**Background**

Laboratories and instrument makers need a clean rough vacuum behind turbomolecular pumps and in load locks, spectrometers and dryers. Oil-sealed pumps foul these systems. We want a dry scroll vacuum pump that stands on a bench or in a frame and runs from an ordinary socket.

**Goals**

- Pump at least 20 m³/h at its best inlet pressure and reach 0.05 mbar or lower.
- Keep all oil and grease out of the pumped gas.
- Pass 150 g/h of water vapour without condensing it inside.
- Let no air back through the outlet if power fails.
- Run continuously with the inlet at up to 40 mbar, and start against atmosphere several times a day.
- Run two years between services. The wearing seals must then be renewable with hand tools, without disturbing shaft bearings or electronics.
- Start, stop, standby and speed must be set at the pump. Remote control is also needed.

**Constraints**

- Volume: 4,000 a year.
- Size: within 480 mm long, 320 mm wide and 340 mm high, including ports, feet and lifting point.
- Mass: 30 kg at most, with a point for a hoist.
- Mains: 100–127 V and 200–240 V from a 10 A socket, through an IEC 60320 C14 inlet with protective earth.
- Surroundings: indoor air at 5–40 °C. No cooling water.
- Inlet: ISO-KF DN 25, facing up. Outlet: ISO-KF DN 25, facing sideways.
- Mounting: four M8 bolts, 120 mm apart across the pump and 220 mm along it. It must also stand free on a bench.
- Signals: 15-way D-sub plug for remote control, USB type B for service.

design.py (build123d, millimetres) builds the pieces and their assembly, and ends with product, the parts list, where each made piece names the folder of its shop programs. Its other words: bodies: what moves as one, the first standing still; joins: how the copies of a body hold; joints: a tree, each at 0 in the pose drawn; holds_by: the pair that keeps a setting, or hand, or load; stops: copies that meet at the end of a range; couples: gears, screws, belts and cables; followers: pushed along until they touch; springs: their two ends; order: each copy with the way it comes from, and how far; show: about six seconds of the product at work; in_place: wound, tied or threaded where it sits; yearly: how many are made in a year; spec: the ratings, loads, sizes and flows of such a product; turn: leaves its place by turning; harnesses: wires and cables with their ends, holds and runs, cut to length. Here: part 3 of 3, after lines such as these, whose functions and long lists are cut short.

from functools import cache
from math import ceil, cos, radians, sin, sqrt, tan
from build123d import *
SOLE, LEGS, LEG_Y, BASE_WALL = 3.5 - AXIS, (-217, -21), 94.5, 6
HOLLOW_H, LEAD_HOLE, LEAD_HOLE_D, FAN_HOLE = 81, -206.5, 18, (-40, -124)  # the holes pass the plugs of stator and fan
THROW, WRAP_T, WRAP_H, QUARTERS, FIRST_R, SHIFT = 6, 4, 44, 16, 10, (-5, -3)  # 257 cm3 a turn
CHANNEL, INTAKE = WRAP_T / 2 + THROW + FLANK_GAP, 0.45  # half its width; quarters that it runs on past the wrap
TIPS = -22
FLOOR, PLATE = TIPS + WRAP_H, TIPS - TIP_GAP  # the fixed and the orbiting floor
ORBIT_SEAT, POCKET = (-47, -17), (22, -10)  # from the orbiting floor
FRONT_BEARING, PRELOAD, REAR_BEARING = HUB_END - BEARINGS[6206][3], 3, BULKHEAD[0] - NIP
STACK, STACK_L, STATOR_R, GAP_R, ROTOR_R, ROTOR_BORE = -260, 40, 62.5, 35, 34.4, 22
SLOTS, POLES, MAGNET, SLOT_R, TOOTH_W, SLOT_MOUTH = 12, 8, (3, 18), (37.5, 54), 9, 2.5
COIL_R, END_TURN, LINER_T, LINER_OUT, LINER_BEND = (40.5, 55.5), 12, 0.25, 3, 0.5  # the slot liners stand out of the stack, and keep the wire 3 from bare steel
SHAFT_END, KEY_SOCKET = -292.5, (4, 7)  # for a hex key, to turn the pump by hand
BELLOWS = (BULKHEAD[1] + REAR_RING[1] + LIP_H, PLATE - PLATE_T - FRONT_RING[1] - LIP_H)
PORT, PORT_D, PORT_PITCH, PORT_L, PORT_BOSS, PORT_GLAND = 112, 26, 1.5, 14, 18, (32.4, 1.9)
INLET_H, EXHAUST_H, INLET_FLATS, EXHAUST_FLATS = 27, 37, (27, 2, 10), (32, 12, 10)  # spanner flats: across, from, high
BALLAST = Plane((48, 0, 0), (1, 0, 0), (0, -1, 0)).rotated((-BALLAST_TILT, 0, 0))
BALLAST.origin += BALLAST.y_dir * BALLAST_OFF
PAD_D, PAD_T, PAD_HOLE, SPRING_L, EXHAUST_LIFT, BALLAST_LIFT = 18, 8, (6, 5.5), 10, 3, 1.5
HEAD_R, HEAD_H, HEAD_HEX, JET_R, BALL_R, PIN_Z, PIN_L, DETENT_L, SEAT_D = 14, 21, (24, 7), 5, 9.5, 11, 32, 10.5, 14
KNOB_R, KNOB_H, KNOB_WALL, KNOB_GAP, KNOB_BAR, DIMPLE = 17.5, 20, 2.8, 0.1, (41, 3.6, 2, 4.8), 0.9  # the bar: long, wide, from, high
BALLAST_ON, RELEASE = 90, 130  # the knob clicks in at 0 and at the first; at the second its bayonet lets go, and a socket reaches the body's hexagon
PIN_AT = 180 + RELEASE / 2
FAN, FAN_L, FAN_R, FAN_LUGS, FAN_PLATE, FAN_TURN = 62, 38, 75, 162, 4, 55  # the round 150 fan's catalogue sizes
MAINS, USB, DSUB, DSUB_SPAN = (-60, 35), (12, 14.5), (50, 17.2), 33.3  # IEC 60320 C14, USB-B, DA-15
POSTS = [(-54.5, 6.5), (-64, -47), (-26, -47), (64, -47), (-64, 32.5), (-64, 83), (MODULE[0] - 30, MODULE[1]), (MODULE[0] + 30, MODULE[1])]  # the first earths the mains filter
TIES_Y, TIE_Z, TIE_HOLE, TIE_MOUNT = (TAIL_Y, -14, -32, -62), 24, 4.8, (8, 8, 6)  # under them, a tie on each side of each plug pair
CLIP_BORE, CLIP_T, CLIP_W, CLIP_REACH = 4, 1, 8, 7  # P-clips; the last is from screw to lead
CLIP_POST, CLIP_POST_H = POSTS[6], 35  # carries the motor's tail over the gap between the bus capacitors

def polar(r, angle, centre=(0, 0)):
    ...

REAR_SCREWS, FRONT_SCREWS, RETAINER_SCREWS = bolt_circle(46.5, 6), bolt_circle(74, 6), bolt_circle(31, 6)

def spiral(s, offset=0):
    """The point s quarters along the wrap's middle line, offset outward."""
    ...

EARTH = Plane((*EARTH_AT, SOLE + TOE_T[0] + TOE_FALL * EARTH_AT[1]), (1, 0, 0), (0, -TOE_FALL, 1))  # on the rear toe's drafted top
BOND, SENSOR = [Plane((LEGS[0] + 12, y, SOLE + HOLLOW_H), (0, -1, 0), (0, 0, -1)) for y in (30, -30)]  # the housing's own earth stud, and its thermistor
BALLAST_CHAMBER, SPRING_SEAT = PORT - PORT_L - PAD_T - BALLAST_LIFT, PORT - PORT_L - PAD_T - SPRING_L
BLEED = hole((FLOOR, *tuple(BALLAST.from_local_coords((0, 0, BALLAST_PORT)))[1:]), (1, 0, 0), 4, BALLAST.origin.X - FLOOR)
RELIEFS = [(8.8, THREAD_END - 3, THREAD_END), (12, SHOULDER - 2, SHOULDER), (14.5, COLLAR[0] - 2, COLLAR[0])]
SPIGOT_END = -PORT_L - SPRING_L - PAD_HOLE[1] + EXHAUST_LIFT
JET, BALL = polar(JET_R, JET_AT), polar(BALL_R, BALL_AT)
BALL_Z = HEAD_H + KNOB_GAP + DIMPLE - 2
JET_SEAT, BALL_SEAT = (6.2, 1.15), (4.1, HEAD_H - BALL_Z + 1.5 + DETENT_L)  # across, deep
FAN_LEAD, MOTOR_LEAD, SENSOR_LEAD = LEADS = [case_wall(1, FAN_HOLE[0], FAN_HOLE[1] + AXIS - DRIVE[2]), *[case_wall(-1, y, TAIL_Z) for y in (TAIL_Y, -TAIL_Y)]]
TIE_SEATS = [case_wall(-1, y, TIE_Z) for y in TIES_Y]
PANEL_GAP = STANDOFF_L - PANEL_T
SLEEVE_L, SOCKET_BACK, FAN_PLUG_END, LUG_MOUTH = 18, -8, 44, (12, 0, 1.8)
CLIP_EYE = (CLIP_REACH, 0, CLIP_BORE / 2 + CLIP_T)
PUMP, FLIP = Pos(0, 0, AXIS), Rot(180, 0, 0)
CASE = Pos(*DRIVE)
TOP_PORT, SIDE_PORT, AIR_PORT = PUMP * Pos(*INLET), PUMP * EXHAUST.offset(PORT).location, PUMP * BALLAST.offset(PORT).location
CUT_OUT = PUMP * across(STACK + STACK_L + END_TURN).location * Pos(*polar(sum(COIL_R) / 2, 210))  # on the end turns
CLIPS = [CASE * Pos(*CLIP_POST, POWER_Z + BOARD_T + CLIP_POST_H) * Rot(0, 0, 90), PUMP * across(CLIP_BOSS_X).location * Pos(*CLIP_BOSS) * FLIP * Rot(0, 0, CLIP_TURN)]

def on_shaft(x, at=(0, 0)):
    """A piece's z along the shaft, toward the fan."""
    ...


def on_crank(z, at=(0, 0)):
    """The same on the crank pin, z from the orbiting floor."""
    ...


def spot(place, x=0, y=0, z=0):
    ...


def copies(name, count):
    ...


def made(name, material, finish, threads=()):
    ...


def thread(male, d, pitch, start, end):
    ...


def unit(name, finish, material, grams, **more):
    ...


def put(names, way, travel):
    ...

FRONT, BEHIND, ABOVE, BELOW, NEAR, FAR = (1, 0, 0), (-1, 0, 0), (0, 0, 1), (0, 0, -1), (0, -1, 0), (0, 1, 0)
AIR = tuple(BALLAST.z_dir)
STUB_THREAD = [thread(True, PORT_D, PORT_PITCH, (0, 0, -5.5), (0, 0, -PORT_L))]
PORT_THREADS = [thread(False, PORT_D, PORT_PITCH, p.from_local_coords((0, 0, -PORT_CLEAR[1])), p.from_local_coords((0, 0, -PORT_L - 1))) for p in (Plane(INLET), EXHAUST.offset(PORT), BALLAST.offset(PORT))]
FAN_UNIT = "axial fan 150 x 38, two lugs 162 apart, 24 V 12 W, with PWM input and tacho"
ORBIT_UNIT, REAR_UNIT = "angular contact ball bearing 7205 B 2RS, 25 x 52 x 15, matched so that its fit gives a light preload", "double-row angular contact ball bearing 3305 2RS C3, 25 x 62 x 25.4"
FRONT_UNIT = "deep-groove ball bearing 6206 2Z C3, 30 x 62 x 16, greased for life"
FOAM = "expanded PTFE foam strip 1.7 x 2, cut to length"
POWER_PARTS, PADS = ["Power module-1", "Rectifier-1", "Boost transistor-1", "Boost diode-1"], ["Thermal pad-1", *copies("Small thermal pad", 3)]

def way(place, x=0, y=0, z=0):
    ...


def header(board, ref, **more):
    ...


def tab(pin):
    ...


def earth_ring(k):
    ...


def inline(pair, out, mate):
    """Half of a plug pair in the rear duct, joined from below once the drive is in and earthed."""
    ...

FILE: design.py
def clipped(k):
    return {"by": f"Cable clip-{k}", "at": spot(CLIPS[k - 1], *CLIP_EYE), "along": way(CLIPS[k - 1], y=1)}


def tied(k, bundle, **more):
    return {"tie": f"Tie mount-{k}", "at": spot(CASE * TIE_SEATS[k - 1].location, z=TIE_MOUNT[2] + bundle / 2), "along": BELOW, **more}


def through(seat):
    """A tail runs square into its grommet, clear of the lid."""
    return [spot(CASE * seat.location, z=z) for z in (-28, -12, 4)]


def sleeved(*via):
    return {"via": list(via), "cover": "sleeve"}


MAINS_A, PHASE_A, GATE_A, LINK_A, FAN_A, SIGNAL_A = 8.2, 2.2, 0.05, 0.6, 0.5, 0.01  # the first at 90 V
PHASE_WIRE, SWITCH_WIRE, SENSOR_WIRE, EARTH_WIRE = "AWG20 PTFE 600 V", "AWG24 PTFE 600 V white", "AWG26 PTFE yellow", "1.5 mm2 green-yellow"  # the thermal switch is at bus potential
PHASES = [("U", "brown"), ("V", "black"), ("W", "grey")]
FAN_CORES = [("TACHO", "yellow", SIGNAL_A), ("PWM", "blue", SIGNAL_A), ("+24V", "red", FAN_A), ("GND", "black", FAN_A)]
LINK_CORES = [("+24V", "red", LINK_A), ("SAFE_GND>GND", "black", LINK_A), ("RX", "white", SIGNAL_A), ("TX>TX_LED", "violet", SIGNAL_A)]
MOTOR_PAIR, SENSOR_PAIR, MOTOR_BUNDLE, SENSOR_BUNDLE = ("Mini-Fit 2x3", (-206, 21, 16), FRONT), ("Micro-Fit 2", (-203, -47, 15), ABOVE), 4, 2.4
END_TURNS = on_shaft(STACK + STACK_L + END_TURN)


def straight(cores, start, end):
    """Wires from pin to like pin."""
    return [[net, f"{start}.{pin}", f"{end}.{pin}", f"AWG24 {colour}", amps] for pin, (net, colour, amps) in enumerate(cores, 1)]


HARNESSES = [
    {"name": "Mains", "after": "Earth screw-2",
     "ends": {"live": tab("L"), "neutral": tab("N"), "power": header("Power", "J1")},
     "runs": [["live", 40, spot(CASE, -55, -37, 47), "power"], ["neutral", 55, spot(CASE, -57, -34, 34), spot(CASE, -44, -37, 40), "power"]],
     "wires": [["L_IN", "live.1", "power.1", "AWG16 brown", MAINS_A], ["N_IN", "neutral.1", "power.2", "AWG16 blue", MAINS_A]]},
    {"name": "Mains earth", "after": "Earth screw-2",
     "ends": {"inlet": tab("PE"), "case": earth_ring(1)},
     "runs": [["inlet", 55, spot(CASE, -56, -40, 28), spot(CASE, -53, -51, 19), "case"]],
     "wires": [["PE", "inlet.1", "case.1", EARTH_WIRE]]},
    {"name": "Board link", "after": "Earth screw-2",
     "ends": {"power": header("Power", "J3", keyed="pin to like pin: the lead works either way round"), "control": header("Control", "J1")},
     "runs": [["power", 50, spot(CASE, 47, -43, 38), "control"]],
     "wires": straight(LINK_CORES, "power", "control")},
    {"name": "Fan feed", "after": "Earth screw-2",
     "ends": {"control": header("Control", "J4"), "socket": {"on": "Fan socket-1", "by": "lead", "at": spot(CASE * FAN_LEAD.location, z=SOCKET_BACK), "out": BEHIND, "row": FAR, "pitch": 1.5}},
     "runs": [["control", 70, spot(CASE, 42, -33, 44), "socket"]],
     "wires": straight(FAN_CORES, "control", "socket")},
    {"name": "Motor tail", "after": "Earth screw-2",
     "ends": {"phases": header("Power", "J2", out=NEAR), "gates": header("Power", "J4"), "plug": inline(MOTOR_PAIR, FAR, "Stator lead.plug")},
     "holds": {"fork": {"at": spot(CASE, 18, 53, 42), "along": (0.6, -0.3, -0.7)}, "clip": clipped(1), "tie": tied(1, MOTOR_BUNDLE)},
     "runs": [["phases", 36, "fork"], {"via": ["gates", 65, "fork"], "cover": "twisted"}, sleeved("fork", 28, "clip", 98, *through(MOTOR_LEAD), "tie", 36, "plug")],
     "wires": [*[[net, f"phases.{4 - pin}", f"plug.{pin}", f"{PHASE_WIRE} {colour}", PHASE_A] for pin, (net, colour) in enumerate(PHASES, 1)],  # the terminal block counts from W
               ["GATES", "gates.1", "plug.4", SWITCH_WIRE, GATE_A], ["+15V", "gates.2", "plug.5", SWITCH_WIRE, GATE_A]]},
    {"name": "Sensor tail", "after": "Earth screw-2",
     "ends": {"control": header("Control", "J5"), "plug": inline(SENSOR_PAIR, NEAR, "Thermistor lead.plug")},
     "holds": {"tie": tied(4, SENSOR_BUNDLE)},
     "runs": [sleeved("control", 89, spot(CASE, -34, -53, 43), *through(SENSOR_LEAD), "tie", 25, "plug")],
     "wires": [[net, f"control.{pin}", f"plug.{pin}", SENSOR_WIRE, SIGNAL_A] for pin, net in enumerate(("WARMTH", "GND"), 1)]},
    {"name": "Stator lead", "after": "Thermal switch-1",
     "ends": {"winding": {"on": "Winding-1", "by": "lead", "at": spot(END_TURNS, 3, -44), "out": (0.4, -0.2, -0.9), "row": FAR, "pitch": 1.5},
              "switch": {"on": "Thermal switch-1", "by": "lead", "at": spot(CUT_OUT, *polar(4.5, 300), 1.5), "out": way(CUT_OUT, *polar(1, 300)), "row": way(CUT_OUT, *polar(1, 30)), "pitch": 1.2},
              "plug": inline(MOTOR_PAIR, NEAR, "Motor tail.plug")},
     "holds": {"varnish": {"by": "glue", "on": "Winding-1", "at": spot(END_TURNS, *polar(48, 248), 1), "along": way(END_TURNS, *polar(1, 338))},
               "fork": {"at": spot(PUMP, LEAD_HOLE, 0, -60), "along": BELOW},
               "sleeve": {"by": "Lead sleeve-1", "at": spot(PUMP, LEAD_HOLE, 0, SOLE + HOLLOW_H + 2), "along": BELOW}, "tie": tied(2, MOTOR_BUNDLE, after="Earth screw-3")},
     "runs": [["winding", 17, "fork"], ["switch", 28, "varnish", 25, "fork"], sleeved("fork", 14, "sleeve", 56, "tie", 36, "plug")],
     "wires": [*[[net, f"winding.{pin}", f"plug.{pin}", f"{PHASE_WIRE} {colour}", PHASE_A] for pin, (net, colour) in enumerate(PHASES, 1)],
               ["GATES", "switch.1", "plug.4", SWITCH_WIRE, GATE_A], ["+15V", "switch.2", "plug.5", SWITCH_WIRE, GATE_A]]},
    {"name": "Thermistor lead", "after": "Thermistor-1",
     "ends": {"probe": {"on": "Thermistor-1", "by": "lead", "at": spot(PUMP * SENSOR.location, z=4), "out": BELOW, "row": FRONT, "pitch": 1}, "plug": inline(SENSOR_PAIR, FAR, "Sensor tail.plug")},
     "holds": {"tie": tied(3, SENSOR_BUNDLE, after="Earth screw-3")},
     "runs": [sleeved("probe", 47, "tie", 25, "plug")],
     "wires": [[net, f"probe.{pin}", f"plug.{pin}", SENSOR_WIRE, SIGNAL_A] for pin, net in enumerate(("WARMTH", "GND"), 1)]},
    {"name": "Earth strap", "after": "Earth screw-3",
     "ends": {"case": earth_ring(2), "housing": earth_ring(3)},
     "runs": [["case", 45, "housing"]],
     "wires": [["PE", "case.1", "housing.1", EARTH_WIRE]]},

    {"name": "Fan lead", "after": "Fan screw-1",
     "ends": {"fan": {"on": "Fan-1", "by": "lead", "at": spot(on_shaft(FAN + FAN_PLATE / 2, polar(FAN_R, 225))), "out": (0, -1, -1)},
              "plug": {"on": "Fan socket-1", "drawn": "Fan plug-1", "by": "M8 4", "at": spot(CASE * FAN_LEAD.location, z=FAN_PLUG_END), "out": FRONT}},
     "holds": {"clip": clipped(2)},
     "runs": [["fan", 34, "clip", 150, [45, -90, 62], [22, -98, 55], [22, -76, 41], [22, -48, 39], "plug"]],
     "cables": [{"kind": "4x0.14 PUR cable", "d": CLIP_BORE, "from": "fan", "to": "plug", "cores": [[net, str(pin), str(pin), colour, amps] for pin, (net, colour, amps) in enumerate(FAN_CORES, 1)]}]}]

product = {
    "name": "Dry scroll vacuum pump",
    "yearly": 4000,
    "pieces": {
        **made("Housing", "aluminium A356", "#dcdcdc paint", PORT_THREADS[:1]),
        **made("End cover", "aluminium A380", "#dcdcdc paint"),
        **made("Plug", "rubber EPDM", "#c8c8c8 plastic"),
        **made("Cowl", "PC-ABS V0", "#8f979f plastic"),
        **made("Grille", "PA6-GF30", "#1c1c1c plastic"),
        **made("Fixed scroll", "aluminium A356", "#55524e anodised aluminium", PORT_THREADS[1:]),
        **made("Orbiting scroll", "aluminium 6061-T6", "#55524e anodised aluminium"),
        **made("Fixed tip seal", "PTFE", "#c9a45c plastic"),
        **made("Orbiting tip seal", "PTFE", "#c9a45c plastic"),
        **made("Bellows", "stainless steel 316L", "stainless steel"),
        **made("Rear flange", "stainless steel 304L", "stainless steel"),
        **made("Front flange", "stainless steel 304L", "stainless steel"),
        **made("Bearing retainer", "mild steel S235", "zinc steel"),
        **made("Bearing cap", "mild steel S235", "zinc steel"),
        **made("Crankshaft", "alloy steel 42CrMo4", "blackened steel", [thread(True, 20, 1.5, (SHAFT_END, 0, 0), (RELIEFS[0][1], 0, 0))]),
        **made("Crank washer", "steel C45", "blackened steel"),
        **made("Spacer", "steel C45", "blackened steel"),
        **made("Counterweight", "cast iron", "blackened steel"),
        **made("Trim weight", "mild steel S235", "zinc steel"),
        **made("Stator core", "electrical steel M400-50A", "steel"),
        **made("Winding", "copper winding", "copper"),
        **made("Rotor core", "electrical steel M400-50A", "steel"),
        **made("Inlet fitting", "stainless steel 304", "stainless steel", STUB_THREAD),
        **made("Exhaust fitting", "stainless steel 304", "stainless steel", STUB_THREAD),
        **made("Valve pad", "rubber FKM", "black rubber"),
        **made("Valve spring", "stainless steel 304", "stainless steel"),
        **made("Detent spring", "stainless steel 304", "stainless steel"),
        **made("Ballast body", "aluminium 6061-T6", "black anodised aluminium", STUB_THREAD),
        **made("Ballast knob", "PA6-GF30", "#222222 plastic"),
        **made("Drive case", "aluminium A380", "aluminium"),
        **made("Drive lid", "aluminium 5052-H32", "aluminium"),
        **made("Panel", "aluminium 5052-H32", "aluminium"),
        **made("Keypad", "PET", "#cfd2d4 plastic"),
        **made("Power board", "FR4", "green"),
        **made("Control board", "FR4", "green"),
        **made("Slot liner", "aramid paper", "#e8dcb8 plastic"),
        **{name: {"bought": size} for name, size in {
            "Cover screw": "ISO4762 M5x16", "Cowl screw": "ISO4762 M4x12", "Fan screw": "TAPPING 3.5x13", "Grille screw": "TAPPING 3.5x13", "Scroll screw": "ISO4762 M6x25", "Stator screw": "ISO4026 M6x12",
            "Retainer screw": "ISO4762 M4x12", "Crank screw": "ISO10642 M8x20", "Cap screw": "ISO4762 M5x30", "Shaft nut": "ISO4035 M20x1.5", "Earth screw": "ISO4762 M4x8",
            "Case screw": "ISO4762 M4x12", "Power board screw": "ISO4762 M3x8", "Control board screw": "ISO4762 M3x8", "Panel screw": "ISO10642 M3x8",
            "Post screw": "ISO4762 M3x8", "Clip screw": "TAPPING 3.5x13", "Standoff": "STANDOFF M3x16", "Foot": "FOOT 12x3.5"}.items()},
        **{name: {"bought": size, "material": "stainless steel 316", "finish": "stainless steel"} for name, size in {
            "Dowel": "ISO2338 4x20", "Stop pin": "ISO2338 3x32", "Detent ball": "BALL 4"}.items()},
        **{name: {"bought": size, "material": "rubber FKM"} for name, size in {
            "Main O-ring": "ORING 209x3", "Bellows O-ring": "ORING 114x3", "Port O-ring": "ORING 26x2.5", "Jet O-ring": "ORING 3x1.5", "Stator O-ring": "ORING 118x3"}.items()},
        "Orbit bearing inner": unit(ORBIT_UNIT, "steel", "bearing steel 100Cr6", 45),
        "Orbit bearing outer": unit(ORBIT_UNIT, "steel", "bearing steel 100Cr6", 85),
        "Front bearing inner": unit(FRONT_UNIT, "steel", "bearing steel 100Cr6", 65),
        "Front bearing outer": unit(FRONT_UNIT, "steel", "bearing steel 100Cr6", 135),
        "Rear bearing inner": unit(REAR_UNIT, "steel", "bearing steel 100Cr6", 120),
        "Rear bearing outer": unit(REAR_UNIT, "steel", "bearing steel 100Cr6", 230),
        "Flange screw": unit("vented socket head screw M4 x 10", "stainless steel", "stainless steel 316", 1.7, threads=[thread(True, 4, 0.7, (0, 0, 0), (0, 0, -10))]),
        "Fixed seal backing": unit(FOAM, "white plastic", "PTFE foam", 3),
        "Orbiting seal backing": unit(FOAM, "white plastic", "PTFE foam", 2),
        "Fan": unit(FAN_UNIT, "black paint", "aluminium", 480),
        "Fan impeller": unit(FAN_UNIT, "black plastic", "PBT-GF30", 140),
        "Weight key": unit("parallel key DIN 6885 A 8 x 7 x 16", "steel", "steel C45", 6),
        "Rotor key": unit("parallel key DIN 6885 A 6 x 6 x 50", "steel", "steel C45", 14),
        "Preload spring": unit("nested wave spring 39 x 30.5, free height 5, 250 N at 3", "steel", "spring steel", 8),
        "Shim": unit("shim ring DIN 988 25 x 35 x 1", "steel", "steel", 4),
        "Magnet": unit("NdFeB block magnet N38SH 40 x 18 x 3", "nickel", "magnet NdFeB", 16),
        "Lifting eye": unit("eye bolt M8, 140 kg", "nickel", "steel", 55, threads=[thread(True, 8, 1.25, (0, 0, 0), (0, 0, -12))]),
        "Earth washer": unit("serrated lock washer DIN 6798 A M4", "zinc steel", "spring steel", 0.2),
        "Earth lug": unit("crimp ring lug M4, 1.5 mm2", "nickel", "copper", 0.6),
        "Grommet": unit("push-in grommet, bore 5.2, for a hole of 8 in a wall of 2.5", "black rubber", "rubber EPDM", 0.5),
        "Lead sleeve": unit("slit push-in cable sleeve, bore 4, 18 long, for a hole of 18", "black rubber", "rubber EPDM", 5),
        "Tie mount": unit("push-in cable tie mount, for a hole of 4.8 in a wall of 2.5", "white plastic", "PA6 V0", 0.4),
        "Cable clip": unit("P-clip for a lead of 4, 8 wide", "black plastic", "PA6 V0", 0.3),
        "Clip post": unit("hexagon spacer M3 x 35, male and female", "zinc steel", "steel", 7, threads=[thread(True, 3, 0.5, (0, 0, 0), (0, 0, -8)), thread(False, 3, 0.5, (0, 0, CLIP_POST_H), (0, 0, CLIP_POST_H - 8))]),
        "Fan socket": unit("snap-in panel socket M8, 4 poles, with AWG24 leads, for a hole of 8", "black plastic", "PA6", 3),
        "Fan plug": unit("push-on cable plug M8, 4 poles", "black plastic", "PA6", 5),
        "Thermal switch": unit("insulated thermal switch, opens at 120 C, 250 V 2.5 A", "white plastic", "epoxy", 2),
        "Thermistor": unit("screw-in NTC thermistor 10k, M4", "nickel", "brass", 3, threads=[thread(True, 4, 0.7, (0, 0, 0), (0, 0, -6))]),
        "Thermal pad": unit("soft thermal gap pad 44 x 20 x 2, insulating to 6 kV", "#d090a0 plastic", "silicone", 5),
        "Small thermal pad": unit("soft thermal gap pad 24 x 20 x 2, insulating to 6 kV", "#d090a0 plastic", "silicone", 3),
        "Rectifier": unit("bridge rectifier GBU8K, 800 V 8 A, 12 W loss", "black plastic", "epoxy", 4),
        "Boost transistor": unit("MOSFET C3M0065090D, TO-247, 5 W loss", "black plastic", "epoxy", 6),
        "Boost diode": unit("Schottky diode C3D16060D, TO-247, 3 W loss", "black plastic", "epoxy", 6),
        "Power module": unit("three-phase IGBT module SDIP-25, 600 V 10 A, 12 W loss", "black plastic", "epoxy", 14),
        "LED": unit("LED 3 mm green on a 13 mm spacer", "#9fb0a8 plastic", "epoxy", 0.3),
        "USB socket": unit("USB-B socket, vertical", "nickel", "brass", 4),
        "D-sub plug": unit("D-sub DA-15 plug, vertical, high profile", "#3a3632 paint", "steel", 12, threads=[thread(False, 2.84, 0.635, (x, 0, PANEL_GAP), (x, 0, 0)) for x in (-DSUB_SPAN / 2, DSUB_SPAN / 2)]),
        "Jack post": unit("D-sub jack post 4-40 UNC x 8", "nickel", "brass", 1, threads=[thread(True, 2.84, 0.635, (0, 0, 0), (0, 0, -8))]),
        "Mains inlet": unit("mains inlet IEC 60320 C14, snap-in, 250 V 10 A, tabs 4.8 x 0.8", "black plastic", "PA6", 12)},
    "bodies": {
        "frame": ["Housing-1"],
        "crank": ["Crankshaft-1", "Weight key-1", "Rotor key-1", "Counterweight-1", *copies("Trim weight", 2), "Spacer-1", "Shim-1", "Preload spring-1", "Shaft nut-1", "Rotor core-1", *copies("Magnet", POLES), "Crank washer-1",
                  "Crank screw-1", "Front bearing inner-1", "Rear bearing inner-1", *copies("Orbit bearing inner", 2)],
        "orbiter": ["Orbiting scroll-1", "Orbiting tip seal-1", "Orbiting seal backing-1", "Front flange-1", "Bellows O-ring-2", "Dowel-3", "Bearing retainer-1", *copies("Flange screw", 6), *copies("Retainer screw", 6),
                    *copies("Orbit bearing outer", 2)],
        "impeller": ["Fan impeller-1"], "knob": ["Ballast knob-1"], "ball": ["Detent ball-1"], "exhaust pad": ["Valve pad-1"], "ballast pad": ["Valve pad-2"]},
    "joins": [
        ["Bellows-1", "Rear flange-1", "weld"],
        *[[m, "Rotor core-1", "glue"] for m in copies("Magnet", POLES)],
        *[[liner, part, "glue"] for liner in copies("Slot liner", SLOTS) for part in ("Stator core-1", "Winding-1")], ["Thermal switch-1", "Winding-1", "glue"],  # varnish
        ["Front bearing outer-1", "Housing-1", "press"], ["Rear bearing outer-1", "Housing-1", "press"], ["Counterweight-1", "Crankshaft-1", "press"],
        *[[part, "Orbiting scroll-1", "press"] for part in copies("Orbit bearing outer", 2)],  # the scroll goes on warm
        *[[part, "Orbiting scroll-1", "glue"] for part in copies("Retainer screw", 6)],  # threadlocker, as in the next line
        ["Crank screw-1", "Crankshaft-1", "glue"], ["Shaft nut-1", "Crankshaft-1", "glue"], ["Stator screw-1", "Housing-1", "glue"],
        ["Dowel-1", "Housing-1", "press"], ["Dowel-2", "Housing-1", "press"], ["Dowel-3", "Orbiting scroll-1", "press"], ["Stop pin-1", "Ballast body-1", "press"],  # with retaining compound
        ["Plug-1", "End cover-1", "snap"], *[[part, "Drive case-1", "snap"] for part in ("Fan socket-1", *copies("Grommet", 2), *copies("Tie mount", 4))], ["Fan plug-1", "Fan socket-1", "press"], ["Lead sleeve-1", "Housing-1", "snap"],
        ["Mains inlet-1", "Panel-1", "snap"], ["Keypad-1", "Panel-1", "glue"], *[[part, "Drive case-1", "glue"] for part in PADS],
        *[[part, "Power board-1", "solder"] for part in POWER_PARTS], *[[part, "Control board-1", "solder"] for part in ("USB socket-1", "D-sub plug-1", *copies("LED", 8))],
        *[[part, "Panel-1", "press"] for part in copies("Standoff", 5)], *[[part, "Housing-1", "glue"] for part in copies("Foot", 4)]],
    "joints": [
        {"name": "shaft", "type": "hinge", "on": "frame", "moves": "crank", "at": spot(on_shaft(REAR_BEARING + 8)), "axis": FRONT},
        {"name": "orbit", "type": "hinge", "on": "crank", "moves": "orbiter", "at": spot(on_crank(sum(ORBIT_SEAT) / 2)), "axis": FRONT},
        {"name": "fan", "type": "hinge", "on": "frame", "moves": "impeller", "at": spot(on_shaft(FAN + FAN_L / 2)), "axis": FRONT},
        {"name": "ballast", "type": "hinge", "on": "frame", "moves": "knob", "at": spot(AIR_PORT, z=PIN_Z), "axis": AIR, "range": [0, RELEASE], "holds_by": ["Detent ball-1", "Ballast knob-1"]},
        {"name": "detent", "type": "slide", "on": "frame", "moves": "ball", "at": spot(AIR_PORT, *BALL, BALL_Z), "axis": AIR, "range": [-DIMPLE - 0.1, 0]},
        {"name": "exhaust valve", "type": "slide", "on": "frame", "moves": "exhaust pad", "at": spot(SIDE_PORT, z=SPIGOT_END), "axis": NEAR, "range": [0, EXHAUST_LIFT], "holds_by": "load"},
        {"name": "ballast valve", "type": "slide", "on": "frame", "moves": "ballast pad", "at": spot(AIR_PORT, z=-PORT_L - PAD_T), "axis": AIR, "range": [-BALLAST_LIFT, 0], "holds_by": "load"}],
    "stops": [
        {"joint": "ballast", "at": 0, "between": ["Ballast knob-1", "Stop pin-1"]}, {"joint": "ballast", "at": RELEASE, "between": ["Ballast knob-1", "Stop pin-1"]},
        {"joint": "exhaust valve", "at": 0, "between": ["Valve pad-1", "Fixed scroll-1"]}, {"joint": "exhaust valve", "at": EXHAUST_LIFT, "between": ["Valve pad-1", "Exhaust fitting-1"]},
        {"joint": "ballast valve", "at": 0, "between": ["Valve pad-2", "Ballast body-1"]}, {"joint": "ballast valve", "at": -BALLAST_LIFT, "between": ["Valve pad-2", "Fixed scroll-1"]}],
    "couples": [{"follows": "orbit", "drive": "shaft", "ratio": -1, "between": ["Front flange-1", "Bellows-1"]}],  # no teeth: the bellows sways but does not twist, so the scroll keeps its angle
    "followers": [{"joint": "detent", "between": ["Detent ball-1", "Ballast knob-1"], "toward": 1}],
    "springs": [
        {"copy": "Bellows-1", "from": ["frame", spot(on_shaft(BELLOWS[0]))], "to": ["orbiter", spot(on_crank(BELLOWS[1] - PLATE))]},  # a seal that bends sideways and presses on nothing
        {"copy": "Valve spring-1", "from": ["exhaust pad", spot(SIDE_PORT, z=-PORT_L - SPRING_L)], "to": ["frame", spot(SIDE_PORT, z=-PORT_L)]},
        {"copy": "Valve spring-2", "from": ["frame", spot(AIR_PORT, z=SPRING_SEAT - PORT)], "to": ["ballast pad", spot(AIR_PORT, z=-PORT_L - PAD_T)]},
        {"copy": "Detent spring-1", "from": ["frame", spot(AIR_PORT, *BALL, HEAD_H - BALL_SEAT[1])], "to": ["ball", spot(AIR_PORT, *BALL, HEAD_H - BALL_SEAT[1] + DETENT_L)]}],
    "harnesses": HARNESSES,
    "order": [
        {"group": "bellows", "steps": [{"put": ["Rear flange-1"]}, put("Bellows-1", FRONT, 10), put("Front flange-1", FRONT, 10)]},
        {"group": "cartridge", "steps": [
            {"put": ["Crankshaft-1"]}, put("Bearing retainer-1", FRONT, 40), *[put([f"Orbit bearing inner-{k}", f"Orbit bearing outer-{k}"], FRONT, 40) for k in (1, 2)],
            put("Crank washer-1", FRONT, 10), put("Crank screw-1", FRONT, 25), put("Orbiting scroll-1", FRONT, 45), put(copies("Retainer screw", 6), BEHIND, 20),
            put("Weight key-1", ABOVE, 30), put("Counterweight-1", BEHIND, 255), put("Preload spring-1", BEHIND, 200),
            put("Bellows O-ring-2", BEHIND, 265), put("Dowel-3", BEHIND, 20), {"put": ["@bellows"], "path": [[-14, 0, 0], [0, 0, -3], [-255, 0, 0]]},
            put("Orbiting seal backing-1", FRONT, 10), put("Orbiting tip seal-1", FRONT, 10),
            *[{"put": [name], "path": [[-15, 0, 0], [0, y, z]]} for name, (y, z) in zip(copies("Flange screw", 6), FRONT_SCREWS)]]},
        {"group": "stator", "steps": [{"put": ["Stator core-1"]}, put(copies("Slot liner", SLOTS), BEHIND, 50), {"put": ["Winding-1"], "in_place": "wound"}, put("Thermal switch-1", FRONT, 10)]},
        {"group": "rotor", "steps": [{"put": ["Rotor core-1"]}, put(copies("Magnet", POLES), BEHIND, 45)]},
        {"group": "fixed scroll", "steps": [{"put": ["Fixed scroll-1"]}, put("Fixed seal backing-1", BEHIND, 10), put("Fixed tip seal-1", BEHIND, 10), put("Main O-ring-1", BEHIND, 30)]},
        {"group": "cowl", "steps": [{"put": ["Cowl-1"]}, put("Grille-1", BEHIND, 125), put(copies("Grille screw", 4), BEHIND, 80),
                                    put(["Fan-1", "Fan impeller-1"], BEHIND, 125), put(copies("Fan screw", 2), BEHIND, 75), put("Cable clip-2", BEHIND, 65), put("Clip screw-1", BEHIND, 75)]},
        {"group": "ballast", "steps": [
            {"put": ["Ballast body-1"]}, put("Jet O-ring-1", AIR, 10), put("Detent spring-1", AIR, 15), put("Detent ball-1", AIR, 10),
            put("Stop pin-1", BALLAST.x_dir * cos(radians(PIN_AT)) + BALLAST.y_dir * sin(radians(PIN_AT)), 40)]},
        {"group": "exhaust", "steps": [{"put": ["Exhaust fitting-1"]}, put("Port O-ring-2", FAR, 30), put("Valve spring-1", FAR, 15), put("Valve pad-1", FAR, 10)]},
        {"group": "control board", "steps": [{"put": ["Control board-1"]}, put(["USB socket-1", "D-sub plug-1", *copies("LED", 8)], NEAR, 10)]},
        {"group": "panel", "steps": [{"put": ["Panel-1"]}, put(copies("Standoff", 5), NEAR, 20), put("@control board", FAR, 25), put(copies("Control board screw", 5), FAR, 12)]},
        {"group": "power board", "steps": [{"put": ["Power board-1"]}, put(POWER_PARTS, BELOW, 10)]},
        {"group": "drive", "steps": [
            {"put": ["Drive case-1"]}, put(PADS, ABOVE, 60), put("@power board", ABOVE, 60), put(copies("Power board screw", len(POSTS) - 1), ABOVE, 60), put("Clip post-1", ABOVE, 60),
            put("Fan socket-1", FRONT, 12), put(copies("Tie mount", 4), BEHIND, 10),
            put("@panel", NEAR, 25), put(copies("Panel screw", 3), NEAR, 15), put("Keypad-1", NEAR, 10), put("Mains inlet-1", NEAR, 30), put(copies("Jack post", 2), NEAR, 12),
            *[put(name, ABOVE, 55) for name in ("Earth washer-2", "Earth lug-1", "Earth screw-2", "Cable clip-1", "Post screw-1")], put(copies("Grommet", 2), BEHIND, 10), put("Drive lid-1", ABOVE, 10)]},
        {"put": ["Housing-1"]}, put(["Front bearing inner-1", "Front bearing outer-1"], FRONT, 130), put(["Bellows O-ring-1", "Dowel-1", "Dowel-2"], FRONT, 205), put("@cartridge", FRONT, 310),
        put("Shim-1", BEHIND, 120), put(["Rear bearing inner-1", "Rear bearing outer-1"], BEHIND, 120), put("Bearing cap-1", BEHIND, 105), put(copies("Cap screw", 6), BEHIND, 125),
        put("Spacer-1", BEHIND, 105), {"put": ["Rotor key-1"], "path": [[0, 0, 8], [-80, 0, 0]]}, put("@stator", BEHIND, 95), put("Stator screw-1", BELOW, 15), put("Lead sleeve-1", BELOW, 90),
        put("@rotor", BEHIND, 80), *[put(name, BEHIND, 40) for name in copies("Trim weight", 2)],
        put("Shaft nut-1", BEHIND, 20), put("Stator O-ring-1", BEHIND, 40), put("End cover-1", BEHIND, 35), put(copies("Cover screw", 3), BEHIND, 40), put("Plug-1", BEHIND, 12),
        *[put(name, BELOW, 90) for name in ("Earth washer-4", "Earth lug-3", "Earth screw-4", "Thermistor-1")], put("@drive", BELOW, 70), put(copies("Case screw", 4), BELOW, 80),
        *[put(name, BELOW, 70) for name in ("Earth washer-3", "Earth lug-2", "Earth screw-3")],
        put("@fixed scroll", FRONT, 55), put(copies("Scroll screw", 4), FRONT, 80), put("Fan plug-1", FRONT, 30), put("@cowl", FRONT, 75), put(copies("Cowl screw", 2), FRONT, 45),
        put("@exhaust", NEAR, 55), put("Valve spring-2", AIR, 60), put("Valve pad-2", AIR, 50), put("Port O-ring-3", AIR, 30), put("@ballast", AIR, 45),  # tightened with a 24 socket through the cowl
        {**put("Ballast knob-1", AIR, 25), "turn": {"at": spot(AIR_PORT), "axis": list(AIR), "angle": RELEASE}},  # its ceiling presses the sprung ball in
        put("Port O-ring-1", ABOVE, 10), put("Inlet fitting-1", ABOVE, 20), put("Lifting eye-1", ABOVE, 20), put(copies("Foot", 4), BELOW, 5),
        put("Earth washer-1", EARTH.z_dir, 12), put("Earth screw-1", EARTH.z_dir, 12)],
    "show": [
        {"light": True, "seconds": 0.5}, {"move": {"shaft": 720, "fan": 1080, "exhaust valve": EXHAUST_LIFT}, "seconds": 2.5, "steady": True},
        {"move": {"shaft": 1080, "fan": 1620, "ballast": BALLAST_ON}, "seconds": 1.25, "steady": True}, {"move": {"shaft": 1440, "fan": 2160, "ballast valve": -BALLAST_LIFT}, "seconds": 1.25, "steady": True},
        {"move": {"ballast": 0, "ballast valve": 0, "exhaust valve": 0}, "seconds": 1}],
    "spec": {
        "size": [432, 282, 302], "grams": 25600, "volts": 230, "watts": 730, "rpm": 1800, "mbar": 0.03, "range_c": [5, 40], "meets": ["air", "water vapour"],  # it also runs on 100 to 127 V
        "mates": [["Inlet fitting-1", "KF25 flange", spot(TOP_PORT, z=INLET_H), ABOVE], ["Exhaust fitting-1", "KF25 flange", spot(SIDE_PORT, z=EXHAUST_H), NEAR]],
        "vacuum": ["Housing-1", "Fixed scroll-1", "Inlet fitting-1"],
        "wetted": ["Housing-1", "Fixed scroll-1", "Orbiting scroll-1", "Bellows-1", "Rear flange-1", "Front flange-1", "Inlet fitting-1", "Exhaust fitting-1", "Fixed tip seal-1", "Orbiting tip seal-1", "Valve pad-1", "Valve pad-2",
                   "Fixed seal backing-1", "Orbiting seal backing-1", "Ballast body-1", "Dowel-3", "Main O-ring-1", *copies("Bellows O-ring", 2), *copies("Port O-ring", 3), *copies("Valve spring", 2), *copies("Flange screw", 6)],
        "loads": [{"joint": "shaft", "newton_metres": 3.5}, {"on": "Orbiting scroll-1", "newtons": 1200, "way": FRONT}, {"on": "Lifting eye-1", "newtons": 260, "way": ABOVE}],
        "flows": [  # closed pockets carry the gas from the end of the first passage to the start of the second
            {"of": "air", "bar": 0.5, "in": spot(TOP_PORT, z=INLET_H - 5), "out": spot(on_shaft(TIPS + WRAP_H / 2, spiral(QUARTERS + INTAKE)))},
            {"of": "air", "bar": 0.5, "in": spot(on_shaft(FLOOR + 2, spiral(0.5))), "out": spot(SIDE_PORT, z=EXHAUST_H - 5), "open": {"exhaust valve": EXHAUST_LIFT}, "shut": {"exhaust valve": 0}},
            {"of": "air", "bar": 1, "in": spot(AIR_PORT, *JET, 0), "out": spot(PUMP * Pos(*BLEED["at"]), x=2), "open": {"ballast": BALLAST_ON, "ballast valve": -BALLAST_LIFT}, "shut": {"ballast valve": 0}}]},
}
